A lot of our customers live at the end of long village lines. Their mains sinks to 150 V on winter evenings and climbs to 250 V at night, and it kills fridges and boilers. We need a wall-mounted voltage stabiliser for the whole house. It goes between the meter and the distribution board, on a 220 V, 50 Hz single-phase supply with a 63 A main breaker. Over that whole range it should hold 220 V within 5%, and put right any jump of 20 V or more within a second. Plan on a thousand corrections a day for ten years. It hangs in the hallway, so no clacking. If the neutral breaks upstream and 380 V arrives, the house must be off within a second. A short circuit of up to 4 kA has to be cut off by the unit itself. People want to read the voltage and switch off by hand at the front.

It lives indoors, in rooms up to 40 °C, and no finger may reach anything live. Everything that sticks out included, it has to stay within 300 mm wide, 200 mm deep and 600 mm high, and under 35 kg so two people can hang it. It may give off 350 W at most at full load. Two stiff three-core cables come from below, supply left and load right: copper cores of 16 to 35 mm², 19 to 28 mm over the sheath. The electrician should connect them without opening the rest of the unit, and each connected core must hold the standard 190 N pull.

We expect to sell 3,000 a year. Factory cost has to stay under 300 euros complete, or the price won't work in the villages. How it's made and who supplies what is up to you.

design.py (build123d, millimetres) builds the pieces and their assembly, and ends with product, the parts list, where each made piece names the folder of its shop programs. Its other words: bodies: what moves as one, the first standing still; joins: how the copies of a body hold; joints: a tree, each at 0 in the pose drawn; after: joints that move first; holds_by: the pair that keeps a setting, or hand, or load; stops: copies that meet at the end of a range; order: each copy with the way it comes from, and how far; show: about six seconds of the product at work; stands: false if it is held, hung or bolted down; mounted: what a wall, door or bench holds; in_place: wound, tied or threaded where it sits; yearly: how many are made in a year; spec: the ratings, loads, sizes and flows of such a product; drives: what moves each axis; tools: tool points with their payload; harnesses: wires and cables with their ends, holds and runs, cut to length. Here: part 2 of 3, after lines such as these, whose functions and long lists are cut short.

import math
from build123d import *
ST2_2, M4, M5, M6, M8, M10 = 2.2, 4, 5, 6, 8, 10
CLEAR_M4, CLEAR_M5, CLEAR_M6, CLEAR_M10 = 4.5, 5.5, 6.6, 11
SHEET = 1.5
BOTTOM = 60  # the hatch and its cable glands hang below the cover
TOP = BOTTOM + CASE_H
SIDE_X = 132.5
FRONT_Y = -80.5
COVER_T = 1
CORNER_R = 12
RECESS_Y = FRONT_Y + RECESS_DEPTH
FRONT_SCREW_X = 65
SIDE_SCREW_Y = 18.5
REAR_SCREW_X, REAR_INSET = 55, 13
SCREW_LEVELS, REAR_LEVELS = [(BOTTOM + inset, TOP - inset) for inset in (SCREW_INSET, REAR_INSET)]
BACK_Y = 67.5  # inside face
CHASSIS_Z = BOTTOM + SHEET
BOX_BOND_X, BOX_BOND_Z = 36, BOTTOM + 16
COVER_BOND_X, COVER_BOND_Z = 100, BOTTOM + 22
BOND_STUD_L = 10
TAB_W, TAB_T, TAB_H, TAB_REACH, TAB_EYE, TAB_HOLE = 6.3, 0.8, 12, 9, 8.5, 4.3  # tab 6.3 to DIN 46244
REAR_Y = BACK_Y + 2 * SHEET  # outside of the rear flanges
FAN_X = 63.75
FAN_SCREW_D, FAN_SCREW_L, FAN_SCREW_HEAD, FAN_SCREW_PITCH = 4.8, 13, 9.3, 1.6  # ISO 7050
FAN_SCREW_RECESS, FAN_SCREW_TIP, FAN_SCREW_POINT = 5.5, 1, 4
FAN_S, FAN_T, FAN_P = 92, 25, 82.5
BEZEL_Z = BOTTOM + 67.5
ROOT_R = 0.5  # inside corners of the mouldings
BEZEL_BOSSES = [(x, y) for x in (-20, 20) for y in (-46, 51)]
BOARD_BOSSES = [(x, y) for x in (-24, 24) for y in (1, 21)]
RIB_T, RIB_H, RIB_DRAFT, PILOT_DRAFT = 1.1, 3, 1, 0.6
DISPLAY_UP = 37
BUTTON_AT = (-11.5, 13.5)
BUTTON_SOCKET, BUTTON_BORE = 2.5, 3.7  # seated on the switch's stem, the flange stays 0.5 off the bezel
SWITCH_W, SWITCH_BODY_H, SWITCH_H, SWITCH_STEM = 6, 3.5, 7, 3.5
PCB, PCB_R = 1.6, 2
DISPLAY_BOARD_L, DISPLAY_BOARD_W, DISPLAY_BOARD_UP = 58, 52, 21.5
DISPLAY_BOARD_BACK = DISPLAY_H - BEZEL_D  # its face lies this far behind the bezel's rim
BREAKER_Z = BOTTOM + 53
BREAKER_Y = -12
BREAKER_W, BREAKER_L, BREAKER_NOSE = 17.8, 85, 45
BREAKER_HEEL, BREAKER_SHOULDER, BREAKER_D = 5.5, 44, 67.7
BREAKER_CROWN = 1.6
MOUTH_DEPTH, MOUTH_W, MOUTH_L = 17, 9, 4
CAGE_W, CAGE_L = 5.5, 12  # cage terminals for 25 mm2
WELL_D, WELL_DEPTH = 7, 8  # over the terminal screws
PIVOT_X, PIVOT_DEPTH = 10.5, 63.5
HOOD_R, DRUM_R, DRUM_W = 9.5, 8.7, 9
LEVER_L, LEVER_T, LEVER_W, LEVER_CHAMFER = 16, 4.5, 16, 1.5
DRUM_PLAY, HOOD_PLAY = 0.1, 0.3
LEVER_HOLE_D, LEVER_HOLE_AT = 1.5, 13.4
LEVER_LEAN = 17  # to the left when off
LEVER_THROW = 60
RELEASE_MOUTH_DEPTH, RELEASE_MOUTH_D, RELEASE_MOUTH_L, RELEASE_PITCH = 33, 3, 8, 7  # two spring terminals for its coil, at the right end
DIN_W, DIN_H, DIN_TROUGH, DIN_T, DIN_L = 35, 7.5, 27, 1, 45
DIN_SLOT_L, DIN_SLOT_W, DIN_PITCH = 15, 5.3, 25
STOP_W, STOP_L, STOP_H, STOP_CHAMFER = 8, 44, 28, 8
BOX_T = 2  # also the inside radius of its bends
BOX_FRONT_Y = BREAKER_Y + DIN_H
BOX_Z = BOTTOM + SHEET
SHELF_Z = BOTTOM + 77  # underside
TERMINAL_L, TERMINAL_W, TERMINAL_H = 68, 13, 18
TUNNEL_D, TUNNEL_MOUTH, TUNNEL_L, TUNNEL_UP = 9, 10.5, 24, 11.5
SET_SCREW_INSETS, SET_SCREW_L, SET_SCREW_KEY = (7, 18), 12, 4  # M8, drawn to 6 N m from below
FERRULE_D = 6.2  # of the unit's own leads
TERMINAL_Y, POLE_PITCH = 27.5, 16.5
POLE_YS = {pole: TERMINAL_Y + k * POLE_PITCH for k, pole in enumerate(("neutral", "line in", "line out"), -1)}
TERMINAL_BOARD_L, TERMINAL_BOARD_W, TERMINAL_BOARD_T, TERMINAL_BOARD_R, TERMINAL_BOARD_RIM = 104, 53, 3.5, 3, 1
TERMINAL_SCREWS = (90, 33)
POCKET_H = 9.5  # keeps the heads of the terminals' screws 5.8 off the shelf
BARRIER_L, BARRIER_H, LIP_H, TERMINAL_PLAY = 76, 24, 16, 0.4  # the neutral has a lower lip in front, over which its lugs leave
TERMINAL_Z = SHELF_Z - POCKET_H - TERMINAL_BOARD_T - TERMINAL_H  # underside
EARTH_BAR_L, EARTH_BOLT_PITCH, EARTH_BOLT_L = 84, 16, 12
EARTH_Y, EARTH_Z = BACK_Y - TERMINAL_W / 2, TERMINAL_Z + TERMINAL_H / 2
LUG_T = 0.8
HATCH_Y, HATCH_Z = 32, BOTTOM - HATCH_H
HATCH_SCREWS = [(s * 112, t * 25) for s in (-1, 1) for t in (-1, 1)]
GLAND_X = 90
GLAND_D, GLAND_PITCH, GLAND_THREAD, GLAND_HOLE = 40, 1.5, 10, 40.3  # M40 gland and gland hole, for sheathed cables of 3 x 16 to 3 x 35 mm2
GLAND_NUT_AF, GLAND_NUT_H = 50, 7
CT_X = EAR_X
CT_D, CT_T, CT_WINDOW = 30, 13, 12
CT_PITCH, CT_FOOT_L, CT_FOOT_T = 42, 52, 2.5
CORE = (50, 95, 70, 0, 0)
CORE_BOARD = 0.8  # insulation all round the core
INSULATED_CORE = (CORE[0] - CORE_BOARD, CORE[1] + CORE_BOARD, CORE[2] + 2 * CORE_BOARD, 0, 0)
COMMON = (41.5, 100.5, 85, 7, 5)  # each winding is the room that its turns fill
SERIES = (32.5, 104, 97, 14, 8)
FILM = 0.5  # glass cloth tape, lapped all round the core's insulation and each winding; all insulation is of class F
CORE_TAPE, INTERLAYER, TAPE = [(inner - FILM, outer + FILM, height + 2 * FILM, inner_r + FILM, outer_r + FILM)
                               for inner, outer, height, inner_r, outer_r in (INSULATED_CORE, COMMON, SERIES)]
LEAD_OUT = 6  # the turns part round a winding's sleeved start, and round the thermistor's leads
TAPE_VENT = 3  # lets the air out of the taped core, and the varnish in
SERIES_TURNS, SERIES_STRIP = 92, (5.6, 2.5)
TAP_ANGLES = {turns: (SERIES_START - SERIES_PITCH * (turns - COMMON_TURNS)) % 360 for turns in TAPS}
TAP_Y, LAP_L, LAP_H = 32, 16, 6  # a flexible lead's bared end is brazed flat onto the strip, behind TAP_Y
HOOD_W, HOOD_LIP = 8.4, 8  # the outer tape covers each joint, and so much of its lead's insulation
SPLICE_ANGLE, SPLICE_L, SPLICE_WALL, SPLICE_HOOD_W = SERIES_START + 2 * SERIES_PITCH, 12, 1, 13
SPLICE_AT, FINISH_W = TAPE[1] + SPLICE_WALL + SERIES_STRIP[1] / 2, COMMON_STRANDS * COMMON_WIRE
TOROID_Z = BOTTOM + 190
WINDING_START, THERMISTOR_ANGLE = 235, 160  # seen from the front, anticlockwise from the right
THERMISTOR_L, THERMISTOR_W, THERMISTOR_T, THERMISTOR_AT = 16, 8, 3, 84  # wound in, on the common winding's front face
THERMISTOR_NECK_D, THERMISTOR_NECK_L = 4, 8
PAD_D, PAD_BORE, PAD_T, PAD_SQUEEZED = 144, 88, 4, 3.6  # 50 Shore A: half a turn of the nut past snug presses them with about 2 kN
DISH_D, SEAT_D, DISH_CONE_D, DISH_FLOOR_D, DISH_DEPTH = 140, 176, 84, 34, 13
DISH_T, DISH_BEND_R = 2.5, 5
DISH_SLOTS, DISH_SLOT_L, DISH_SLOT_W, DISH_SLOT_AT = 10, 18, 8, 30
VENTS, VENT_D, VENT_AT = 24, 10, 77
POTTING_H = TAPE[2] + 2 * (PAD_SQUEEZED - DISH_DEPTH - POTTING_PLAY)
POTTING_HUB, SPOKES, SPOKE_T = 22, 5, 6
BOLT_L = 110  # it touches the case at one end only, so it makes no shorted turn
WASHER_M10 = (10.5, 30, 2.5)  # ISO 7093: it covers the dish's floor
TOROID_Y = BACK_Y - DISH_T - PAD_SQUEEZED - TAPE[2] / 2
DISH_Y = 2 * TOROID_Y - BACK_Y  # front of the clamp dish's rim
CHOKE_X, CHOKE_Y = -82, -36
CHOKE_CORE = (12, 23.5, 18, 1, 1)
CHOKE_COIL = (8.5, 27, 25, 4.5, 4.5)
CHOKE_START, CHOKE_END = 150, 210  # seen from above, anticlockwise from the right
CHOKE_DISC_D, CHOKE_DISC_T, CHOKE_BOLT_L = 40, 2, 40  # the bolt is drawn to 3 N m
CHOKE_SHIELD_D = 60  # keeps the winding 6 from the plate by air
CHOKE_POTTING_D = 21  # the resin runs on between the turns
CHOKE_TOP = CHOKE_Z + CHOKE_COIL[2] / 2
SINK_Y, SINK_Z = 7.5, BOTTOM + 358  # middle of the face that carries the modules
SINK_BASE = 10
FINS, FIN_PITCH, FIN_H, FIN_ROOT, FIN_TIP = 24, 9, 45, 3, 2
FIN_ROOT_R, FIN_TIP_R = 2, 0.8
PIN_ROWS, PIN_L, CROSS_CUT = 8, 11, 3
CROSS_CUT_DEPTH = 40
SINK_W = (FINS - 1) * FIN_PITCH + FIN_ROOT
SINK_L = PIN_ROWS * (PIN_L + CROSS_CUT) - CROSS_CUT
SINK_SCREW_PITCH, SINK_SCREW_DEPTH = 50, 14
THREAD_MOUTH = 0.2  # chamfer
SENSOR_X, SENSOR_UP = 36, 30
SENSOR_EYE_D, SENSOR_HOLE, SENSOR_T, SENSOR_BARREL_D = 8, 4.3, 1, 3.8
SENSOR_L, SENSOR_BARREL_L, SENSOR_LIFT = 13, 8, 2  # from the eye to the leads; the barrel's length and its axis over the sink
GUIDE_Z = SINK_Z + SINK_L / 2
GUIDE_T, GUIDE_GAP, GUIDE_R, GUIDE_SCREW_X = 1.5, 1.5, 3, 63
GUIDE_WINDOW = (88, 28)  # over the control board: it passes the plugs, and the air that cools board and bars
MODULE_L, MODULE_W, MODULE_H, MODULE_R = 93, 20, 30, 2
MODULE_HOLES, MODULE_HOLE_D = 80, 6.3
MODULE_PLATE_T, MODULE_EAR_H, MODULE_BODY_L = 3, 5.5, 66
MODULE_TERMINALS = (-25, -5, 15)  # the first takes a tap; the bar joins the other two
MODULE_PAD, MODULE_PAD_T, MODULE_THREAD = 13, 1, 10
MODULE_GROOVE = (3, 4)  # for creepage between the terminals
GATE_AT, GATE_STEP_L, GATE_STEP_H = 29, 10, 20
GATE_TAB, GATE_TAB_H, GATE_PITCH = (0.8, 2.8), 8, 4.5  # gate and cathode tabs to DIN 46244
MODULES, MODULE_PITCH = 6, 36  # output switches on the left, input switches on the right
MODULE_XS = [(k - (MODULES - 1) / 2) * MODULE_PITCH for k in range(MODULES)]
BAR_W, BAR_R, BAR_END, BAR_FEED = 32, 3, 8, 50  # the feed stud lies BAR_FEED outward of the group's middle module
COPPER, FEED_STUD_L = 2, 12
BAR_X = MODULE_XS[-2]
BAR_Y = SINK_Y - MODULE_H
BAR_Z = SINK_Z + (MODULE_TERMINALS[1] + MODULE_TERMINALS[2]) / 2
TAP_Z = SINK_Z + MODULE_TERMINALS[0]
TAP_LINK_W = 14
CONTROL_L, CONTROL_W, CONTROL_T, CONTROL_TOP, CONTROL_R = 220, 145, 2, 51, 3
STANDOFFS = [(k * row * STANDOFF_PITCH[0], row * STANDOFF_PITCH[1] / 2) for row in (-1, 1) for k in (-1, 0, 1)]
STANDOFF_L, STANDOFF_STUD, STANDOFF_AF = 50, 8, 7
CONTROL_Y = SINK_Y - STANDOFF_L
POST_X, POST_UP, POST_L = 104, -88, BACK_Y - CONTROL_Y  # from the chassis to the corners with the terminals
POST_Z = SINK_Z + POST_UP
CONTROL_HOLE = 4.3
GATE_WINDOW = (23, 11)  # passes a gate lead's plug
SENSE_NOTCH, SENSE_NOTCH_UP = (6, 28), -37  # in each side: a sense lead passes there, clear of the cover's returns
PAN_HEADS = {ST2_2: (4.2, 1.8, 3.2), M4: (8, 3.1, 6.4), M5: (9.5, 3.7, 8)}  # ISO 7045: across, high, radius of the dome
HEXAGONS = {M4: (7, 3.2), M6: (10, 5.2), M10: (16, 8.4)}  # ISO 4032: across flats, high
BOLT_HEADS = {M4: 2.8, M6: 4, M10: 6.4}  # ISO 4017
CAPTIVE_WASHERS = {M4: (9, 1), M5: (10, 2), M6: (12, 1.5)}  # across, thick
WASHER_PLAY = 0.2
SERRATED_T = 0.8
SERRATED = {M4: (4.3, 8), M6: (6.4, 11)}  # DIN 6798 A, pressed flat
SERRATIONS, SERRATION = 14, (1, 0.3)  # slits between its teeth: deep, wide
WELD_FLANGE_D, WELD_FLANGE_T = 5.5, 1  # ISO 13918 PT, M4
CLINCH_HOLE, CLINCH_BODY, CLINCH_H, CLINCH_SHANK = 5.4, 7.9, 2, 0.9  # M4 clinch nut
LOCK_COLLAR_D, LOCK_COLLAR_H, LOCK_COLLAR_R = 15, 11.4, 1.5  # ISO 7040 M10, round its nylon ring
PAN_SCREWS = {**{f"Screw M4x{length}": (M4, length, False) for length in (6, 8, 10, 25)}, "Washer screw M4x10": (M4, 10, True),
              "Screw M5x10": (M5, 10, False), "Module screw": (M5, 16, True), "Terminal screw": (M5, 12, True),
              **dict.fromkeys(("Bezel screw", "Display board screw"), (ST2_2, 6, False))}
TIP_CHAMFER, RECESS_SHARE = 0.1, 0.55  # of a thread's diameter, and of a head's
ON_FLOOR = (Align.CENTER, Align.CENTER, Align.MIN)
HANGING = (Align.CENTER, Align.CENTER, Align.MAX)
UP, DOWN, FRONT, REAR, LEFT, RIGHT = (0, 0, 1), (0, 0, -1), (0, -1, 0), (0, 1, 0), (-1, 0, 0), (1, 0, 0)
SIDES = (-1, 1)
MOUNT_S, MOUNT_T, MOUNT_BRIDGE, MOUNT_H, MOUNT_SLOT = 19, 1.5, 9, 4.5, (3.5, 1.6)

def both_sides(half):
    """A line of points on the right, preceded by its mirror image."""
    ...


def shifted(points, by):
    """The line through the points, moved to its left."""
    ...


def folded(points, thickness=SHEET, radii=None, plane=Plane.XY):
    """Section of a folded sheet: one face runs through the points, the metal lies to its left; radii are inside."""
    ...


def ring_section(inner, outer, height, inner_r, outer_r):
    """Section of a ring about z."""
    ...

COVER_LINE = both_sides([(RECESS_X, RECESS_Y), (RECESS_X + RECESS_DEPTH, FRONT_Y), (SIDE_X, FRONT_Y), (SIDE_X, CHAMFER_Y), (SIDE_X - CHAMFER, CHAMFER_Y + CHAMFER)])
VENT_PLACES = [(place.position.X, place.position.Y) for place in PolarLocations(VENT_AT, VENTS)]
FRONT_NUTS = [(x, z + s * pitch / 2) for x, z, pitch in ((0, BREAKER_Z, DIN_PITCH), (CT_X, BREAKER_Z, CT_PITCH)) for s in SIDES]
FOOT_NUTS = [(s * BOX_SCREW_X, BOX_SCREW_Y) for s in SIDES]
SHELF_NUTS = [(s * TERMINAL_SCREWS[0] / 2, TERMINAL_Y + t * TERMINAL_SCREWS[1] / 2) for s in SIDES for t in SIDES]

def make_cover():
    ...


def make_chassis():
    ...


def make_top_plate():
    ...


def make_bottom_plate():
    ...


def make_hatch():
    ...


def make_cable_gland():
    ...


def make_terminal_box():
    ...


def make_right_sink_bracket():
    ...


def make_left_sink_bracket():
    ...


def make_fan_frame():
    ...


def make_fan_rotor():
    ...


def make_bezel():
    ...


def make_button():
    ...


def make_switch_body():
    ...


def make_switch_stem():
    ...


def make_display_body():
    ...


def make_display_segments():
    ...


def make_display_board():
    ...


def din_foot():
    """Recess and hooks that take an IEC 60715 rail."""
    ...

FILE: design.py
def make_breaker_case():
    end, nose = BREAKER_L / 2, BREAKER_NOSE / 2
    with BuildPart() as case:
        with BuildSketch():
            with BuildLine():
                Polyline(*both_sides([(end, BREAKER_HEEL), (end, -BREAKER_SHOULDER), (nose, -BREAKER_SHOULDER), (nose, -BREAKER_D)]))
                ThreePointArc((nose, -BREAKER_D), (0, -BREAKER_D - BREAKER_CROWN), (-nose, -BREAKER_D))
            make_face()
        extrude(amount=BREAKER_W / 2, both=True)
        extrude(din_foot(), amount=BREAKER_W, both=True, mode=Mode.SUBTRACT)
        with Locations((PIVOT_X, -PIVOT_DEPTH)):
            Cylinder(HOOD_R, BREAKER_W)
        with BuildSketch():  # the lever's room, whose ends are its stops
            with Locations((PIVOT_X, -PIVOT_DEPTH)):
                Circle(DRUM_R + DRUM_PLAY)
                with PolarLocations(0, 4, -LEVER_LEAN, LEVER_THROW, endpoint=True):
                    Rectangle(LEVER_T, LEVER_L, align=(Align.CENTER, Align.MAX))
        extrude(amount=DRUM_W / 2 + DRUM_PLAY, both=True, mode=Mode.SUBTRACT)
        with Locations(*[(s * end, -MOUTH_DEPTH) for s in SIDES]):
            Box(2 * MOUTH_L, MOUTH_W, MOUTH_W, mode=Mode.SUBTRACT)
            Box(2 * (MOUTH_L + CAGE_L), CAGE_W, MOUTH_W, mode=Mode.SUBTRACT)
        with Locations(Plane.XZ.offset(BREAKER_SHOULDER)), GridLocations(BREAKER_L - 2 * MOUTH_L - CAGE_L, 0, 2, 1):
            Hole(WELL_D / 2, WELL_DEPTH)
        with Locations(*[Plane((end, -RELEASE_MOUTH_DEPTH, s * RELEASE_PITCH / 2), z_dir=RIGHT) for s in SIDES]):
            Hole(RELEASE_MOUTH_D / 2, RELEASE_MOUTH_L)
    return case.part


def make_breaker_lever():
    with BuildPart() as lever:
        with BuildSketch():
            Rectangle(LEVER_T, LEVER_L, align=(Align.CENTER, Align.MAX))
        extrude(amount=LEVER_W / 2, both=True)
        chamfer(lever.edges().filter_by(Axis.Z).group_by(Axis.Y)[0].sort_by(Axis.X)[0], LEVER_CHAMFER)
        Cylinder(HOOD_R + HOOD_PLAY, LEVER_W, mode=Mode.SUBTRACT)
        Cylinder(DRUM_R, DRUM_W)
        Box(LEVER_T, HOOD_R + 1, DRUM_W, align=(Align.CENTER, Align.MAX, Align.CENTER))
        with Locations((0, -LEVER_HOLE_AT)):
            Hole(LEVER_HOLE_D / 2)  # takes a sealing wire or a tie pin
    return lever.part


def make_din_rail():
    with BuildPart() as rail:
        hat = both_sides([(DIN_TROUGH / 2 - DIN_T, DIN_H - DIN_T), (DIN_TROUGH / 2 - DIN_T, 0), (DIN_W / 2, 0)])
        extrude(folded(hat, DIN_T, [DIN_T / 2] * 4), amount=DIN_L / 2, both=True)
        with BuildSketch(Plane.XZ):
            with GridLocations(0, DIN_PITCH, 1, 2):
                SlotOverall(DIN_SLOT_L, DIN_SLOT_W, rotation=90)
        extrude(amount=-DIN_H, mode=Mode.SUBTRACT)
    return rail.part


def make_end_stop():
    with BuildPart() as stop:
        with Locations((0, BREAKER_HEEL)):
            Box(STOP_L, STOP_H, STOP_W, align=(Align.CENTER, Align.MAX, Align.CENTER))
        chamfer(stop.edges().filter_by(Axis.Z).group_by(Axis.Y)[0], STOP_CHAMFER)
        extrude(din_foot(), amount=STOP_W, both=True, mode=Mode.SUBTRACT)
    return stop.part


def make_current_transformer():
    height = DIN_H + MOUTH_DEPTH  # the window lies in line with the breaker's terminal
    with BuildPart() as sensor:
        Box(CT_T, CT_FOOT_L, CT_FOOT_T, align=ON_FLOOR)
        with BuildSketch(Plane.YZ):
            Rectangle(CT_D, height, align=(Align.CENTER, Align.MIN))
            with Locations((0, height)):
                Circle(CT_D / 2)
                Circle(CT_WINDOW / 2, mode=Mode.SUBTRACT)
        extrude(amount=CT_T / 2, both=True)
        with GridLocations(0, CT_PITCH, 1, 2):
            Hole(CLEAR_M4 / 2)
    return sensor.part


# ---- Terminals


def make_terminal_board():
    floor, channel = -POCKET_H - TERMINAL_BOARD_T, TERMINAL_W + TERMINAL_PLAY
    with BuildPart() as board:  # its back lies on z = 0, against the shelf
        with BuildSketch():
            RectangleRounded(TERMINAL_BOARD_L, TERMINAL_BOARD_W + 2 * TERMINAL_BOARD_RIM, TERMINAL_BOARD_R)
        extrude(amount=-TERMINAL_BOARD_T, taper=RIB_DRAFT)
        with BuildSketch():
            Rectangle(BARRIER_L, TERMINAL_BOARD_W)
        extrude(amount=floor - BARRIER_H, taper=RIB_DRAFT)
        fillet(board.edges(Select.NEW), ROOT_R)
        with BuildSketch(Plane.XY.offset(floor)):  # a channel for each terminal, with barriers between them
            with GridLocations(0, POLE_PITCH, 1, len(POLE_YS)):
                Rectangle(TERMINAL_BOARD_L, channel)
        extrude(amount=-BARRIER_H, taper=-RIB_DRAFT, mode=Mode.SUBTRACT)
        with Locations((0, -TERMINAL_BOARD_W / 2, floor - LIP_H)):
            Box(TERMINAL_BOARD_L, POLE_PITCH, BARRIER_H, align=HANGING, mode=Mode.SUBTRACT)
        with BuildSketch():
            with GridLocations(0, POLE_PITCH, 1, len(POLE_YS)):
                RectangleRounded(TERMINAL_L, channel, TERMINAL_BOARD_R)
        extrude(amount=-POCKET_H, taper=RIB_DRAFT, mode=Mode.SUBTRACT)
        fillet(board.edges().filter_by(Plane.XY).filter_by_position(Axis.Z, -POCKET_H - ROOT_R, -POCKET_H + ROOT_R), ROOT_R)
        with GridLocations(0, POLE_PITCH, 1, len(POLE_YS)):
            Hole(CLEAR_M5 / 2)
        with GridLocations(*TERMINAL_SCREWS, 2, 2):
            Hole(CLEAR_M4 / 2)
    return board.part


def set_screw_xs(length):
    return [s * (length / 2 - inset) for s in SIDES for inset in SET_SCREW_INSETS]


def tunnel_bar(length):
    """A bar on z = 0 with a tunnel at each end, and threads for their set screws from below."""
    with BuildPart() as bar:
        Box(length, TERMINAL_W, TERMINAL_H, align=ON_FLOOR)
        with Locations(*[Plane((s * length / 2, 0, TUNNEL_UP), z_dir=(s, 0, 0)) for s in SIDES]):
            CounterSinkHole(TUNNEL_D / 2, TUNNEL_MOUTH / 2, TUNNEL_L, 90)
        with Locations(*[Plane((x, 0, 0), z_dir=DOWN) for x in set_screw_xs(length)]):
            CounterSinkHole(M8 / 2, M8 / 2 + THREAD_MOUTH, TUNNEL_UP, 90)
    return bar.part


def make_terminal_bar():
    blank = tunnel_bar(TERMINAL_L)
    with BuildPart() as bar:  # the thread in its middle takes the fixing screw from above, and lugs from below
        add(blank)
        Hole(M5 / 2)
    return bar.part


def make_earth_bar():
    blank = tunnel_bar(EARTH_BAR_L)
    with BuildPart() as bar:  # two bolts draw it flat onto the chassis's bare pad
        add(blank)
        with Locations(*[Plane((s * EARTH_BOLT_PITCH / 2, 0, TERMINAL_H / 2), z_dir=REAR) for s in SIDES]):
            Hole(M6 / 2)
    return bar.part


def make_earth_tab():
    with BuildPart() as tab:
        extrude(folded([(0, 0), (TAB_REACH, 0), (TAB_REACH, TAB_H)], TAB_T, [TAB_T], Plane.YZ), amount=TAB_W / 2, both=True)
        chamfer(tab.edges().filter_by(Axis.Y).group_by(Axis.Z)[-1], TAB_T)
        Cylinder(TAB_EYE / 2, TAB_T, align=ON_FLOOR)
        Hole(TAB_HOLE / 2)
    return tab.part


# ---- Autotransformer and choke; the axis is z


def wound_layer(outside, inside=None, start=WINDING_START, opening=LEAD_OUT):
    with BuildPart() as layer:
        revolve(ring_section(*outside), Axis.Z)
        if inside:
            revolve(ring_section(*inside), Axis.Z, mode=Mode.SUBTRACT)
            with PolarLocations(outside[1], 1, start), Locations(Plane.YZ):
                Hole(opening / 2, outside[1] - inside[1] + 1)
    return layer.part


def make_core():
    return wound_layer(CORE)


def make_core_liner():
    return wound_layer((INSULATED_CORE[0], CORE[0], CORE[2], 0, 0))


def make_core_sleeve():
    return wound_layer((CORE[1], INSULATED_CORE[1], CORE[2], 0, 0))


def make_core_ring():
    with BuildPart() as ring:  # covers a face of the core and both its edges
        Cylinder(INSULATED_CORE[1], CORE_BOARD)
        Hole(INSULATED_CORE[0])
    return ring.part


def make_core_tape():
    return wound_layer(CORE_TAPE, INSULATED_CORE, 0, TAPE_VENT)  # binds liner, sleeve and rings to the core, and covers their joints


def at_thermistor(level):
    return Rotation(0, 0, THERMISTOR_ANGLE) * Location((THERMISTOR_AT, 0, level))


def splice_tail(root, width, aside):
    """A winding's bared end, which rises from that radius and runs forward through the splice."""
    over, middle = SPLICE_AT + SERIES_STRIP[1] / 2, TOROID_Y - TAP_Y
    line = [(root, middle - LAP_L + FILM), (over, middle - LAP_L + FILM), (over, middle + SPLICE_L / 2 + SPLICE_WALL)]
    across = Plane(Rotation(0, 0, SPLICE_ANGLE) * Plane.XZ.offset(aside).location)
    with BuildPart() as tail:
        extrude(folded(line, SERIES_STRIP[1], [SERIES_STRIP[1]], across), amount=width / 2, both=True)
    return tail.part


def common_finish():
    return splice_tail(COMMON[1] - FILM, FINISH_W, -SERIES_STRIP[0] / 2)


def make_winding_splice():
    with BuildPart() as splice:  # as crimped
        with BuildSketch():
            RectangleRounded(SERIES_STRIP[1] + 2 * SPLICE_WALL, SERIES_STRIP[0] + FINISH_W + 2 * SPLICE_WALL, SPLICE_WALL)
            Rectangle(SERIES_STRIP[1], SERIES_STRIP[0] + FINISH_W, mode=Mode.SUBTRACT)
        extrude(amount=SPLICE_L / 2, both=True)
    return splice.part


def make_common_winding():
    turns, finish = wound_layer(COMMON, CORE_TAPE), common_finish()
    with BuildPart() as winding:
        add([turns, finish])
        with Locations(at_thermistor(COMMON[2] / 2)):
            Box(THERMISTOR_L, THERMISTOR_W, THERMISTOR_T, align=HANGING, mode=Mode.SUBTRACT)
    return winding.part


def outer_layer(outside, inside):
    """A layer that is wound over the thermistor, and parted round the common winding's finish."""
    turns, finish = wound_layer(outside, inside), common_finish()
    with BuildPart() as layer:
        add(turns)
        add(finish, mode=Mode.SUBTRACT)
        with Locations(at_thermistor(0)):
            Cylinder(LEAD_OUT / 2, outside[2], align=ON_FLOOR, mode=Mode.SUBTRACT)
    return layer.part


def rim_ridges(widths, high, front, length):
    """Round-topped ridges on the strip, their widths given by angle; they end so far in front of the taps' joints."""
    with BuildPart() as ridges:
        with BuildSketch(Plane.XY.offset(TOROID_Y - TAP_Y + front)):
            for angle, wide in widths.items():
                with PolarLocations(SERIES[1], 1, angle):
                    SlotOverall(2 * high, wide)
            Circle(SERIES[1], mode=Mode.SUBTRACT)
        extrude(amount=-length)
    return ridges.part


def make_interlayer_tape():
    return outer_layer(INTERLAYER, COMMON)


def make_series_winding():
    turns, laps = outer_layer(SERIES, INTERLAYER), rim_ridges(dict.fromkeys(TAP_ANGLES.values(), SERIES_STRIP[0]), LAP_H, 0, LAP_L)
    start = splice_tail(SERIES[1] - SERIES_STRIP[1], SERIES_STRIP[0], FINISH_W / 2)
    with BuildPart() as winding:  # with the brazed ends of its five leads
        add([turns, laps, start])
    return winding.part


def make_outer_tape():
    wrap, widths = outer_layer(TAPE, SERIES), dict.fromkeys(TAP_ANGLES.values(), HOOD_W) | {SPLICE_ANGLE: SPLICE_HOOD_W}
    hoods, rooms = (rim_ridges({angle: wide + 2 * wall for angle, wide in widths.items()}, HOOD_W + wall, HOOD_LIP, HOOD_LIP + LAP_L + wall) for wall in (FILM, 0))
    with BuildPart() as tape:
        add([wrap, hoods])
        add(rooms, mode=Mode.SUBTRACT)
    return tape.part


def potting_star():
    with BuildSketch() as star:
        Circle(POTTING_HUB / 2)
        with PolarLocations(0, SPOKES, 180 / DISH_SLOTS):
            Rectangle(COMMON[0], SPOKE_T, align=(Align.MIN, Align.CENTER))
        fillet(star.vertices().sort_by_distance((0, 0, 0))[:-2 * SPOKES].filter_by(lambda root: abs(root.Y) > 0.01), SPOKE_T / 2)
    return star.sketch


def make_centre_potting():
    with BuildPart() as potting:  # cast in the toroid's eye, which it holds central on the bolt; the air passes between its spokes
        extrude(potting_star(), amount=POTTING_H / 2, both=True)
        revolve(ring_section(*TAPE), Axis.Z, mode=Mode.SUBTRACT)
        Hole(CLEAR_M10 / 2)
    return potting.part


def make_choke_core():
    return wound_layer(CHOKE_CORE)


def make_choke_winding():
    return wound_layer(CHOKE_COIL, CHOKE_CORE, CHOKE_START)


DISH_LINE = [(CLEAR_M10 / 2, DISH_DEPTH), (DISH_FLOOR_D / 2, DISH_DEPTH), (DISH_CONE_D / 2, 0)]


def slotted_dish(across):
    with BuildPart() as dish:
        revolve(folded([*DISH_LINE, (across / 2, 0)], DISH_T, [DISH_BEND_R] * 2, Plane.XZ), Axis.Z)
        with BuildSketch():
            with PolarLocations(DISH_SLOT_AT, DISH_SLOTS):
                SlotOverall(DISH_SLOT_L, DISH_SLOT_W)
        extrude(amount=DISH_DEPTH + DISH_T, mode=Mode.SUBTRACT)
    return dish.part


def make_clamp_dish():
    return slotted_dish(DISH_D)


def make_transformer_seat():
    dish = slotted_dish(SEAT_D)
    with BuildPart() as seat:  # spot-welded to the chassis between its vents
        add(dish)
        with Locations(*VENT_PLACES):
            Hole(VENT_D / 2)
    return seat.part


def make_transformer_pad():
    with BuildPart() as pad:
        Cylinder(PAD_D / 2, PAD_T, align=ON_FLOOR)
        Hole(PAD_BORE / 2)
    return pad.part


def make_choke_potting():
    with BuildPart() as potting:  # bears the bolt's force, and keeps the turns off the bolt
        Cylinder(CHOKE_POTTING_D / 2, CHOKE_COIL[2])
        revolve(ring_section(*CHOKE_COIL), Axis.Z, mode=Mode.SUBTRACT)
        Hole(CLEAR_M6 / 2)
    return potting.part


def make_choke_disc():
    return make_washer(CLEAR_M6, CHOKE_DISC_D, CHOKE_DISC_T)


def make_choke_shield():
    return make_washer(CLEAR_M6, CHOKE_SHIELD_D, CHOKE_DISC_T)


def make_winding_thermistor():
    with BuildPart() as sensor:  # its sleeved leads rise through the outer layers
        Box(THERMISTOR_L, THERMISTOR_W, THERMISTOR_T, align=HANGING)
        Cylinder(THERMISTOR_NECK_D / 2, THERMISTOR_NECK_L, align=ON_FLOOR)
    return sensor.part


# ---- Switch stack; z points out of the sink's face, y upward


def sink_section():
    with BuildSketch(Plane.XZ) as section:
        Rectangle(SINK_W, SINK_BASE, align=(Align.CENTER, Align.MAX))
        with Locations((0, -SINK_BASE)), GridLocations(FIN_PITCH, 0, FINS, 1):
            Polygon((-FIN_ROOT / 2, 0), (-FIN_TIP / 2, -FIN_H), (FIN_TIP / 2, -FIN_H), (FIN_ROOT / 2, 0), align=None)
        fillet(section.vertices().group_by(Axis.Y)[1].sort_by(Axis.X)[1:-1], FIN_ROOT_R)
        fillet(section.vertices().group_by(Axis.Y)[0], FIN_TIP_R)
    return section.sketch


CROSS_CUTS = [(k - PIN_ROWS / 2) * (PIN_L + CROSS_CUT) for k in range(1, PIN_ROWS)]
SINK_THREADS = {M5: [(x, s * MODULE_HOLES / 2) for s in SIDES for x in MODULE_XS[::s]],  # M5 at 80 for 20 mm modules
                M4: [*STANDOFFS, *[(s * SENSOR_X, SENSOR_UP) for s in SIDES]]}
# M4 in the base's edges, for the brackets and the air guide: the mouth and the way it looks
SINK_EDGE_THREADS = [*[((s * SINK_W / 2, t * SINK_SCREW_PITCH / 2, -SINK_BASE / 2), (s, 0, 0)) for s in SIDES for t in SIDES],
                     *[((s * GUIDE_SCREW_X, SINK_L / 2, -SINK_BASE / 2), (0, 1, 0)) for s in SIDES]]


def make_heat_sink():
    with BuildPart() as sink:
        extrude(sink_section(), amount=SINK_L / 2, both=True)
        with Locations(*[(0, y, -SINK_BASE - FIN_H) for y in CROSS_CUTS]):
            Box(SINK_W, CROSS_CUT, CROSS_CUT_DEPTH, align=ON_FLOOR, mode=Mode.SUBTRACT)
        for d, places in SINK_THREADS.items():
            with Locations(*places):
                CounterSinkHole(d / 2, d / 2 + THREAD_MOUTH, SINK_BASE + FIN_ROOT_R, 90)
        with Locations(*[Plane(mouth, z_dir=way) for mouth, way in SINK_EDGE_THREADS]):
            CounterSinkHole(M4 / 2, M4 / 2 + THREAD_MOUTH, SINK_SCREW_DEPTH, 90)
    return sink.part


def guide_outline():
    """Corners of the air guide, each with its radius: it follows the cover and the chassis, and leaves the sink's pins open."""
    rim = shifted(COVER_LINE, COVER_T + GUIDE_GAP)
    rear, front = BACK_Y - GUIDE_GAP, min(rim, key=lambda p: p[1] - p[0])
    half = [*rim[len(rim) // 2:-1], (sum(rim[-1]) - rear, rear), (SINK_W / 2, rear), (SINK_W / 2, SINK_Y + SINK_BASE)]
    return [(x, y, CORNER_R - COVER_T - GUIDE_GAP if (abs(x), y) == front else GUIDE_R) for x, y in both_sides(half)]


def make_air_guide():
    with BuildPart() as guide:
        with BuildSketch() as plan:
            Polygon(*[(x, y) for x, y, _ in guide_outline()], align=None)
            for x, y, radius in guide_outline():
                fillet(plan.vertices().sort_by_distance((x, y, 0))[0], radius)
            with Locations((0, CONTROL_Y)):
                RectangleRounded(*GUIDE_WINDOW, GUIDE_R, mode=Mode.SUBTRACT)
            with Locations((0, SINK_Y + SINK_BASE / 2)), GridLocations(2 * GUIDE_SCREW_X, 0, 2, 1):
                Circle(CLEAR_M4 / 2, mode=Mode.SUBTRACT)
        extrude(amount=GUIDE_T)
    return guide.part


def module_outline(level):
    with BuildSketch(Plane.XY.offset(level)) as outline:
        RectangleRounded(MODULE_W, MODULE_L, MODULE_R)
        with GridLocations(0, MODULE_HOLES, 1, 2):
            Circle(MODULE_HOLE_D / 2, mode=Mode.SUBTRACT)
    return outline.sketch


def make_thyristor_base():
    with BuildPart() as base:
        extrude(module_outline(0), amount=MODULE_PLATE_T)
    return base.part


def make_thyristor_case():
    top = MODULE_H - MODULE_PAD_T
    with BuildPart() as case:
        extrude(module_outline(MODULE_PLATE_T), amount=MODULE_EAR_H - MODULE_PLATE_T)
        with Locations((0, 0, top)):
            Box(MODULE_W, MODULE_BODY_L, top - MODULE_EAR_H, align=HANGING)
        with Locations((0, GATE_AT, GATE_STEP_H)):
            Box(MODULE_W, GATE_STEP_L, MODULE_H, align=ON_FLOOR, mode=Mode.SUBTRACT)
        with Locations(*[(0, (a + b) / 2, top) for a, b in zip(MODULE_TERMINALS, MODULE_TERMINALS[1:])]):
            Box(MODULE_W, *MODULE_GROOVE, align=HANGING, mode=Mode.SUBTRACT)
        with Locations(*[(0, y, top) for y in MODULE_TERMINALS]):
            Hole(M5 / 2, MODULE_THREAD)
    return case.part


def make_thyristor_terminals():
    with BuildPart() as terminals:
        with Locations(*[(0, y, MODULE_H) for y in MODULE_TERMINALS]):
            Box(MODULE_PAD, MODULE_PAD, MODULE_PAD_T, align=HANGING)
            Hole(CLEAR_M5 / 2)
        with Locations((0, GATE_AT, GATE_STEP_H)), GridLocations(GATE_PITCH, 0, 4, 1):
            Box(*GATE_TAB, GATE_TAB_H, align=ON_FLOOR)
    return terminals.part


def make_busbar():
    with BuildPart() as bar:
        with BuildSketch():
            with Locations(((BAR_FEED - MODULE_PITCH) / 2, 0)):
                RectangleRounded(MODULE_PITCH + BAR_FEED + 2 * BAR_END, BAR_W, BAR_R)
            with GridLocations(MODULE_PITCH, MODULE_TERMINALS[2] - MODULE_TERMINALS[1], MODULES // 2, 2):
                Circle(CLEAR_M5 / 2, mode=Mode.SUBTRACT)
            with Locations((BAR_FEED, 0)):
                Circle(M6 / 2, mode=Mode.SUBTRACT)  # takes a clinch stud
        extrude(amount=COPPER)
    return bar.part


def make_tap_link():
    with BuildPart() as link:  # the winding's end feeds one input and one output switch
        with BuildSketch():
            SlotCenterToCenter(MODULE_PITCH, TAP_LINK_W)
            with GridLocations(MODULE_PITCH, 0, 2, 1):
                Circle(CLEAR_M5 / 2, mode=Mode.SUBTRACT)
        extrude(amount=COPPER)
    return link.part


def make_sink_thermistor():
    with BuildPart() as sensor:  # potted in a ring lug
        Cylinder(SENSOR_EYE_D / 2, SENSOR_T, align=ON_FLOOR)
        Box(SENSOR_EYE_D / 2, SENSOR_L - SENSOR_BARREL_L + SENSOR_T, SENSOR_T, align=(Align.CENTER, Align.MIN, Align.MIN))
        with Locations((0, SENSOR_L - SENSOR_BARREL_L / 2, SENSOR_LIFT)):
            Cylinder(SENSOR_BARREL_D / 2, SENSOR_BARREL_L, rotation=(90, 0, 0))
        Hole(SENSOR_HOLE / 2)
    return sensor.part


def gate_nets(switch):
    """A switch's four tabs from the left: gate and cathode on its bar's side, cathode and gate on its tap's."""
    return [f"G{switch}A", f"K{switch}A", f"K{switch}B", f"G{switch}B"]


CONTROL_SCREWS = [*STANDOFFS, *[(s * POST_X, POST_UP) for s in SIDES]]


def make_control_board():
    with BuildPart() as board:
        with BuildSketch():
            with Locations((0, CONTROL_TOP - CONTROL_W / 2)):
                RectangleRounded(CONTROL_L, CONTROL_W, CONTROL_R)
            with Locations(*[(x, GATE_AT) for x in MODULE_XS]):
                RectangleRounded(*GATE_WINDOW, PCB_R, mode=Mode.SUBTRACT)
            with Locations(*[(s * CONTROL_L / 2, SENSE_NOTCH_UP) for s in SIDES]):
                RectangleRounded(2 * SENSE_NOTCH[0], SENSE_NOTCH[1], PCB_R, mode=Mode.SUBTRACT)
            with Locations(*CONTROL_SCREWS):
                Circle(CONTROL_HOLE / 2, mode=Mode.SUBTRACT)
        extrude(amount=CONTROL_T)
    return board.part


def make_tie_mount():
    with BuildPart() as mount:
        with BuildSketch():
            RectangleRounded(MOUNT_S, MOUNT_S, MOUNT_T)
        extrude(amount=MOUNT_T)
        Box(MOUNT_BRIDGE, MOUNT_BRIDGE, MOUNT_H, align=ON_FLOOR)
        with Locations((0, 0, MOUNT_T)), PolarLocations(0, 2, angular_range=180):
            Box(MOUNT_BRIDGE, *MOUNT_SLOT, align=ON_FLOOR, mode=Mode.SUBTRACT)
    return mount.part


# ---- Standard fasteners


def cross_recess(across):
    with BuildPart() as recess:
        Box(across, across / 5, across / 2, align=HANGING)
        Box(across / 5, across, across / 2, align=HANGING)
        Cone(across / 5, across / 2, across / 2, align=HANGING, mode=Mode.INTERSECT)
    return recess.part


def hexagon(flats, height):
    """A hexagon with turned corners, standing on z = 0."""
    with BuildPart() as body:
        Cylinder(0.6 * flats, height, align=ON_FLOOR)
        chamfer(body.edges().filter_by(GeomType.CIRCLE), min(0.09 * flats, height / 3))
        with BuildSketch():
            RegularPolygon(flats / 2, 6, major_radius=False)
        extrude(amount=height, mode=Mode.INTERSECT)
    return body.part


def make_pan_screw(d, length, washers=False):
    across, high, dome = PAN_HEADS[d]
    seat = CAPTIVE_WASHERS[d][1] if washers else 0
    recess = cross_recess(RECESS_SHARE * across)
    with BuildPart() as screw:
        with BuildSketch(Plane.XZ) as head, Locations((0, seat)):
            Rectangle(across / 2, high + 1, align=Align.MIN)
            with Locations((0, high - dome)):
                Circle(dome, mode=Mode.INTERSECT)
            fillet(head.vertices().group_by(Axis.X)[-1].sort_by(Axis.Y)[-1], high / 4)
        revolve(axis=Axis.Z)
        with Locations((0, 0, seat)):
            Cylinder(d / 2, length, align=HANGING)
        chamfer(screw.edges().sort_by(Axis.Z)[0], TIP_CHAMFER * d)
        if washers:
            Cylinder(CAPTIVE_WASHERS[d][0] / 2, seat, align=ON_FLOOR)
        with Locations((0, 0, seat + high)):
            add(recess, mode=Mode.SUBTRACT)
    return screw.part


def make_fan_screw():
    head, shank = FAN_SCREW_HEAD / 2, FAN_SCREW_D / 2
    recess = cross_recess(FAN_SCREW_RECESS)
    with BuildPart() as screw:
        with BuildSketch(Plane.XZ):
            Polygon((0, 0), (0, -FAN_SCREW_L), (FAN_SCREW_TIP / 2, -FAN_SCREW_L), (shank, FAN_SCREW_POINT - FAN_SCREW_L), (shank, shank - head), (head, 0), align=None)
        revolve(axis=Axis.Z)
        add(recess, mode=Mode.SUBTRACT)
    return screw.part


def make_clinch_nut():
    with BuildPart() as nut:
        Cylinder(CLINCH_BODY / 2, CLINCH_H, align=ON_FLOOR)
        Cylinder(CLINCH_HOLE / 2, CLINCH_SHANK, align=HANGING)
        Hole(M4 / 2)
    return nut.part

def make_stud(d, length):
    with BuildPart() as stud:
        Cylinder(d / 2, length, align=ON_FLOOR)
        chamfer(stud.edges().sort_by(Axis.Z)[-1], TIP_CHAMFER * d)
    return stud.part


def make_weld_stud():
    shank = make_stud(M4, BOND_STUD_L)
    with BuildPart() as stud:
        add(shank)
        Cylinder(WELD_FLANGE_D / 2, WELD_FLANGE_T, align=ON_FLOOR)
    return stud.part


def make_thin_nut(d, flats, height):
    body = hexagon(flats, height)
    with BuildPart() as nut:
        add(body)
        Hole(d / 2)
    return nut.part


def make_washer_nut(d):
    across, thick = CAPTIVE_WASHERS[d]
    body = hexagon(*HEXAGONS[d])
    with BuildPart() as nut:
        Cylinder(across / 2, thick, align=ON_FLOOR)
        Hole(d / 2 + WASHER_PLAY)
        with Locations((0, 0, thick)):
            add(body)
        Hole(d / 2)
    return nut.part


def make_hexagon_bolt(d, length):
    head = hexagon(HEXAGONS[d][0], BOLT_HEADS[d])
    with BuildPart() as bolt:
        Cylinder(d / 2, length, align=HANGING)
        chamfer(bolt.edges().sort_by(Axis.Z)[0], TIP_CHAMFER * d)
        add(head)
    return bolt.part


def make_washer(bore, across, thick):
    with BuildPart() as washer:
        Cylinder(across / 2, thick, align=ON_FLOOR)
        Hole(bore / 2)
    return washer.part


def make_serrated_washer(d):
    blank = make_washer(*SERRATED[d], SERRATED_T)
    with BuildPart() as washer:
        add(blank)
        with PolarLocations(SERRATED[d][1] / 2, SERRATIONS):
            Box(2 * SERRATION[0], SERRATION[1], SERRATED_T, align=ON_FLOOR, mode=Mode.SUBTRACT)
    return washer.part


def make_set_screw():
    with BuildPart() as screw:
        Cylinder(M8 / 2, SET_SCREW_L, align=HANGING)
        chamfer(screw.edges().sort_by(Axis.Z)[0], TIP_CHAMFER * M8)
        with BuildSketch():
            RegularPolygon(SET_SCREW_KEY / 2, 6, major_radius=False)
        extrude(amount=-SET_SCREW_KEY, mode=Mode.SUBTRACT)
    return screw.part


def make_centre_nut():
    body = hexagon(*HEXAGONS[M10])
    with BuildPart() as nut:
        Cylinder(LOCK_COLLAR_D / 2, LOCK_COLLAR_H, align=ON_FLOOR)
        fillet(nut.edges().sort_by(Axis.Z)[-1], LOCK_COLLAR_R)
        add(body)
        Hole(M10 / 2)
    return nut.part


def make_standoff(length):
    body = hexagon(STANDOFF_AF, length)
    with BuildPart() as standoff:
        add(body)
        Cylinder(M4 / 2, STANDOFF_STUD, align=HANGING)
        with Locations((0, 0, length)):
            Hole(M4 / 2, STANDOFF_STUD)
    return standoff.part


# ---- Where the fasteners sit: by purpose, each as the middle of its bearing face and the way it comes from

DISPLAY_BOARD_Y = RECESS_Y + DISPLAY_BOARD_BACK
BUTTON_X, BUTTON_Z = BUTTON_AT[0], BEZEL_Z + BUTTON_AT[1]
FEED_X = BAR_X + BAR_FEED
TUNNEL_Z = TERMINAL_Z + TUNNEL_UP
OWN_TUNNELS = {"line in": 1, "line out": -1}  # the side on which the unit's own lead leaves
TAB_Y = FRONT_Y + COVER_T + WELD_FLANGE_T


def flange_seats(z, depth, way):
    """The four cover screws' places at one end, so deep under the cover's outside; way 1 looks outward."""
    return [*[((s * FRONT_SCREW_X, RECESS_Y + depth, z), (0, -way, 0)) for s in SIDES],
            *[((s * (SIDE_X - depth), SIDE_SCREW_Y, z), (s * way, 0, 0)) for s in SIDES]]


def over_washer(seats):
    return [(Vector(point) + Vector(way) * SERRATED_T, way) for point, way in seats]


def set_screw_seats(length, y, used=0):
    """A bar's set screws: up against the ferrule at the side that is used, and clear of the tunnel elsewhere."""
    return [((x, y, TUNNEL_Z + TUNNEL_D / 2 - (FERRULE_D if x * used > 0 else TUNNEL_D) - SET_SCREW_L), DOWN) for x in set_screw_xs(length)]


# Serrated washers bite through the paint, and earth the end plates, the hatch, the heat sink and the cover's lead
BONDS = {**{end: [((s * REAR_SCREW_X, REAR_Y, z), REAR) for s in SIDES] for end, z in zip(("bottom", "top"), REAR_LEVELS)},
         "foot": [((x, y, BOTTOM), DOWN) for x, y in FOOT_NUTS],
         "hatch": [((x, HATCH_Y + y, HATCH_Z), DOWN) for x, y in HATCH_SCREWS],
         "sink": [((s * (SINK_W / 2 + SHEET), SINK_Y + SINK_BASE / 2, SINK_Z + t * SINK_SCREW_PITCH / 2), (s, 0, 0)) for s in SIDES for t in SIDES],
         "lead": [((BOX_BOND_X, BOX_FRONT_Y, BOX_BOND_Z), FRONT)]}
EARTH_BOLTS = [((s * EARTH_BOLT_PITCH / 2, BACK_Y + SHEET, EARTH_Z), REAR) for s in SIDES]
SEATS = {
    "Serrated washer": BONDS,
    "Earth washer": {"earth": EARTH_BOLTS},
    "Earth bolt": {"earth": over_washer(EARTH_BOLTS)},
    "Cable gland": {"entries": [((s * GLAND_X, HATCH_Y, HATCH_Z), DOWN) for s in SIDES]},
    "Gland nut": {"entries": [((s * GLAND_X, HATCH_Y, HATCH_Z + SHEET), UP) for s in SIDES]},
    "Clinch nut M4": {
        "Chassis-1": [((s * REAR_SCREW_X, BACK_Y, z), FRONT) for s in SIDES for z in REAR_LEVELS] + [((s * POST_X, BACK_Y + SHEET, POST_Z), REAR) for s in SIDES],
        "Terminal box-1": [*[((x, BOX_FRONT_Y + BOX_T, z), REAR) for x, z in FRONT_NUTS], *[((x, y, SHELF_Z + BOX_T), UP) for x, y in SHELF_NUTS],
                           *[((x, y, BOX_Z + BOX_T), UP) for x, y in FOOT_NUTS]],
        "Top plate-1": flange_seats(SCREW_LEVELS[1], COVER_T + SHEET, -1),
        "Bottom plate-1": flange_seats(SCREW_LEVELS[0], COVER_T + SHEET, -1) + [((x, HATCH_Y + y, BOTTOM + SHEET), UP) for x, y in HATCH_SCREWS]},
    "Screw M4x6": {
        "cover": [seat for z in SCREW_LEVELS for seat in flange_seats(z, 0, 1)],
        "rail": [((x, BOX_FRONT_Y - DIN_T, z), FRONT) for x, z in FRONT_NUTS[:2]]},
    "Screw M4x8": {"foot": over_washer(BONDS["foot"])},
    "Screw M4x10": {"sink": over_washer(BONDS["sink"])},
    "Screw M4x25": {"hatch": over_washer(BONDS["hatch"])},
    "Rear screw": {end: over_washer(BONDS[end]) for end in ("bottom", "top")},
    "Washer screw M4x10": {
        "current transformer": [((x, BOX_FRONT_Y - CT_FOOT_T, z), FRONT) for x, z in FRONT_NUTS[2:]],
        "thermistors": [((s * SENSOR_X, SINK_Y - SENSOR_T, SINK_Z + SENSOR_UP), FRONT) for s in SIDES],
        "control board": [((x, CONTROL_Y - CONTROL_T, SINK_Z + up), FRONT) for x, up in CONTROL_SCREWS],
        "air guide": [((s * GUIDE_SCREW_X, SINK_Y + SINK_BASE / 2, GUIDE_Z + GUIDE_T), UP) for s in SIDES],
        "terminal board": [((x, y, SHELF_Z - TERMINAL_BOARD_T), DOWN) for x, y in SHELF_NUTS]},
    "Screw M5x10": {"terminals": [((0, y, SHELF_Z - POCKET_H), UP) for y in POLE_YS.values()]},
    "Set screw": {
        "terminals": [seat for pole, y in POLE_YS.items() for seat in set_screw_seats(TERMINAL_L, y, OWN_TUNNELS.get(pole, 0))],
        "earth": set_screw_seats(EARTH_BAR_L, EARTH_Y)},
    "Module screw": {
        "modules": [((x, SINK_Y - MODULE_EAR_H, SINK_Z + s * MODULE_HOLES / 2), FRONT) for x in MODULE_XS for s in SIDES]},
    "Terminal screw": {
        "taps": [((x, BAR_Y - COPPER * (abs(x) < MODULE_PITCH) - LUG_T * (x != MODULE_XS[2]), TAP_Z), FRONT) for x in MODULE_XS],
        "bars": [((x, BAR_Y - COPPER, SINK_Z + up), FRONT) for x in MODULE_XS for up in MODULE_TERMINALS[1:]],
        "neutral": [((0, POLE_YS["neutral"], TERMINAL_Z - 2 * LUG_T), DOWN)]},
    "Standoff": {"control board": [((x, SINK_Y, SINK_Z + up), FRONT) for x, up in STANDOFFS]},
    "Board post": {"control board": [((s * POST_X, BACK_Y, POST_Z), FRONT) for s in SIDES]},
    "Fan screw": {"fans": [((f * FAN_X + s * FAN_P / 2, t * FAN_P / 2, TOP), UP) for f in SIDES for s in SIDES for t in SIDES]},
    "Bezel screw": {"bezel": [((x, RECESS_Y + COVER_T, BEZEL_Z + y), REAR) for x, y in BEZEL_BOSSES]},
    "Display board screw": {"display board": [((x, DISPLAY_BOARD_Y + PCB, BEZEL_Z + y), REAR) for x, y in BOARD_BOSSES]},
    "Nut M6": {
        "feeds": [((s * FEED_X, BAR_Y - COPPER - 2 * LUG_T, BAR_Z), FRONT) for s in SIDES],
        "choke": [((CHOKE_X, CHOKE_Y, CHOKE_TOP + CHOKE_DISC_T), UP)]},
    "Earth nut M4": {
        "chassis": [((BOX_BOND_X, BOX_FRONT_Y - SERRATED_T - LUG_T, BOX_BOND_Z), FRONT)],
        "cover": [((COVER_BOND_X, TAB_Y + TAB_T, COVER_BOND_Z), REAR)]},
}


def seated(name, piece):
    """All copies of a fastener, each on its seat."""
    return [Plane(point, z_dir=way).location * piece for seats in SEATS[name].values() for point, way in seats]


def pan_screws(name):
    return seated(name, make_pan_screw(*PAN_SCREWS[name]))


def facing(x, y, z, turn=0):
    """A place whose z points out of the front and whose y points up."""
    return Location((x, y, z), (90, 0, turn))


if __name__ == "__main__":
    pad, tie_mount = make_transformer_pad(), make_tie_mount()
    fan_frame, fan_rotor, end_stop, core_ring = make_fan_frame(), make_fan_rotor(), make_end_stop(), make_core_ring()
    thyristor_base, thyristor_case, thyristor_terminals = make_thyristor_base(), make_thyristor_case(), make_thyristor_terminals()
    busbar, terminal_bar, sink_thermistor, centre_washer = make_busbar(), make_terminal_bar(), make_sink_thermistor(), make_washer(*WASHER_M10)
    fan_places = [Location((s * FAN_X, 0, TOP - SHEET), (0, 180, 0)) for s in SIDES]
    module_places = [facing(x, SINK_Y, SINK_Z) for x in MODULE_XS]
    assembly = Compound(children=[
        Location((0, 0, CHASSIS_Z)) * make_chassis(),  # Chassis-1
        Location((0, 0, BOTTOM)) * make_cover(),  # Cover-1
        Location((0, 0, TOP)) * make_top_plate(),  # Top plate-1
        Location((0, 0, BOTTOM), (0, 180, 0)) * make_bottom_plate(),  # Bottom plate-1
        Location((0, HATCH_Y, HATCH_Z)) * make_hatch(),  # Hatch-1
        *seated("Cable gland", make_cable_gland()),  # Cable gland
        *seated("Gland nut", make_thin_nut(GLAND_D, GLAND_NUT_AF, GLAND_NUT_H)),  # Gland nut
        Location((0, 0, BOX_Z)) * make_terminal_box(),  # Terminal box-1
        Location((-SINK_W / 2, BACK_Y, SINK_Z)) * make_left_sink_bracket(),  # Left sink bracket-1
        Location((SINK_W / 2, BACK_Y, SINK_Z)) * make_right_sink_bracket(),  # Right sink bracket-1
        *[place * fan_frame for place in fan_places],  # Fan frame
        *[place * fan_rotor for place in fan_places],  # Fan rotor
        facing(0, RECESS_Y, BEZEL_Z) * make_bezel(),  # Bezel-1
        facing(0, DISPLAY_BOARD_Y + PCB, BEZEL_Z + DISPLAY_BOARD_UP) * make_display_board(),  # Display board-1
        facing(0, DISPLAY_BOARD_Y, BEZEL_Z + DISPLAY_UP) * make_display_body(),  # Display body-1
        facing(0, DISPLAY_BOARD_Y, BEZEL_Z + DISPLAY_UP) * make_display_segments(),  # Display segments-1
        facing(BUTTON_X, DISPLAY_BOARD_Y, BUTTON_Z) * make_switch_body(),  # Switch body-1
        facing(BUTTON_X, DISPLAY_BOARD_Y, BUTTON_Z) * make_switch_stem(),  # Switch stem-1
        facing(BUTTON_X, DISPLAY_BOARD_Y - SWITCH_H + BUTTON_SOCKET, BUTTON_Z) * make_button(),  # Button-1
        Location((0, BREAKER_Y, BREAKER_Z)) * make_din_rail(),  # DIN rail-1
        Location((0, BREAKER_Y, BREAKER_Z)) * make_breaker_case(),  # Breaker case-1
        Location((PIVOT_X, BREAKER_Y - PIVOT_DEPTH, BREAKER_Z), (0, 0, -LEVER_LEAN)) * make_breaker_lever(),  # Breaker lever-1
        *[Location((0, BREAKER_Y, BREAKER_Z + s * (BREAKER_W + STOP_W) / 2)) * end_stop for s in SIDES],  # End stop
        facing(CT_X, BOX_FRONT_Y, BREAKER_Z) * make_current_transformer(),  # Current transformer-1
        Location((0, TERMINAL_Y, SHELF_Z)) * make_terminal_board(),  # Terminal board-1
        *[Location((0, y, TERMINAL_Z)) * terminal_bar for y in POLE_YS.values()],  # Terminal bar
        Location((0, EARTH_Y, TERMINAL_Z)) * make_earth_bar(),  # Earth bar-1
        facing(BOX_BOND_X, BOX_FRONT_Y + BOX_T, BOX_BOND_Z) * make_stud(M4, BOND_STUD_L),  # Earth lead stud-1
        Location((COVER_BOND_X, FRONT_Y + COVER_T, COVER_BOND_Z), (-90, 0, 0)) * make_weld_stud(),  # Cover earth stud-1
        Location((COVER_BOND_X, TAB_Y, COVER_BOND_Z), (-90, 0, 180)) * make_earth_tab(),  # Earth tab-1
        facing(0, BACK_Y, TOROID_Z) * make_transformer_seat(),  # Transformer seat-1
        *[facing(0, TOROID_Y + (PAD_T - s * (TAPE[2] + PAD_SQUEEZED)) / 2, TOROID_Z) * pad for s in SIDES],  # Transformer pad
        facing(0, TOROID_Y, TOROID_Z) * make_core(),  # Core-1
        facing(0, TOROID_Y, TOROID_Z) * make_core_liner(),  # Core liner-1
        facing(0, TOROID_Y, TOROID_Z) * make_core_sleeve(),  # Core sleeve-1
        *[facing(0, TOROID_Y + s * (CORE[2] + CORE_BOARD) / 2, TOROID_Z) * core_ring for s in SIDES],  # Core ring
        facing(0, TOROID_Y, TOROID_Z) * make_core_tape(),  # Core tape-1
        facing(0, TOROID_Y, TOROID_Z) * make_common_winding(),  # Common winding-1
        facing(0, TOROID_Y, TOROID_Z) * make_interlayer_tape(),  # Interlayer tape-1
        facing(0, TOROID_Y, TOROID_Z) * make_series_winding(),  # Series winding-1
        facing(0, TAP_Y, TOROID_Z, SPLICE_ANGLE) * Location((SPLICE_AT, 0, 0)) * make_winding_splice(),  # Winding splice-1
        facing(0, TOROID_Y, TOROID_Z) * make_outer_tape(),  # Outer tape-1
        facing(0, TOROID_Y, TOROID_Z) * make_centre_potting(),  # Centre potting-1
        facing(0, TOROID_Y, TOROID_Z) * at_thermistor(COMMON[2] / 2) * make_winding_thermistor(),  # Winding thermistor-1
        Location((0, DISH_Y, TOROID_Z), (-90, 0, 0)) * make_clamp_dish(),  # Clamp dish-1
        Location((0, BACK_Y - DISH_DEPTH + WASHER_M10[2], TOROID_Z), (-90, 0, 0)) * make_hexagon_bolt(M10, BOLT_L),  # Centre bolt-1
        *[facing(0, y, TOROID_Z) * centre_washer for y in (BACK_Y - DISH_DEPTH + WASHER_M10[2], DISH_Y + DISH_DEPTH)],  # Centre washer
        facing(0, DISH_Y + DISH_DEPTH - WASHER_M10[2], TOROID_Z) * make_centre_nut(),  # Centre nut-1
        Location((CHOKE_X, CHOKE_Y, BOTTOM), (180, 0, 0)) * make_hexagon_bolt(M6, CHOKE_BOLT_L),  # Choke bolt-1
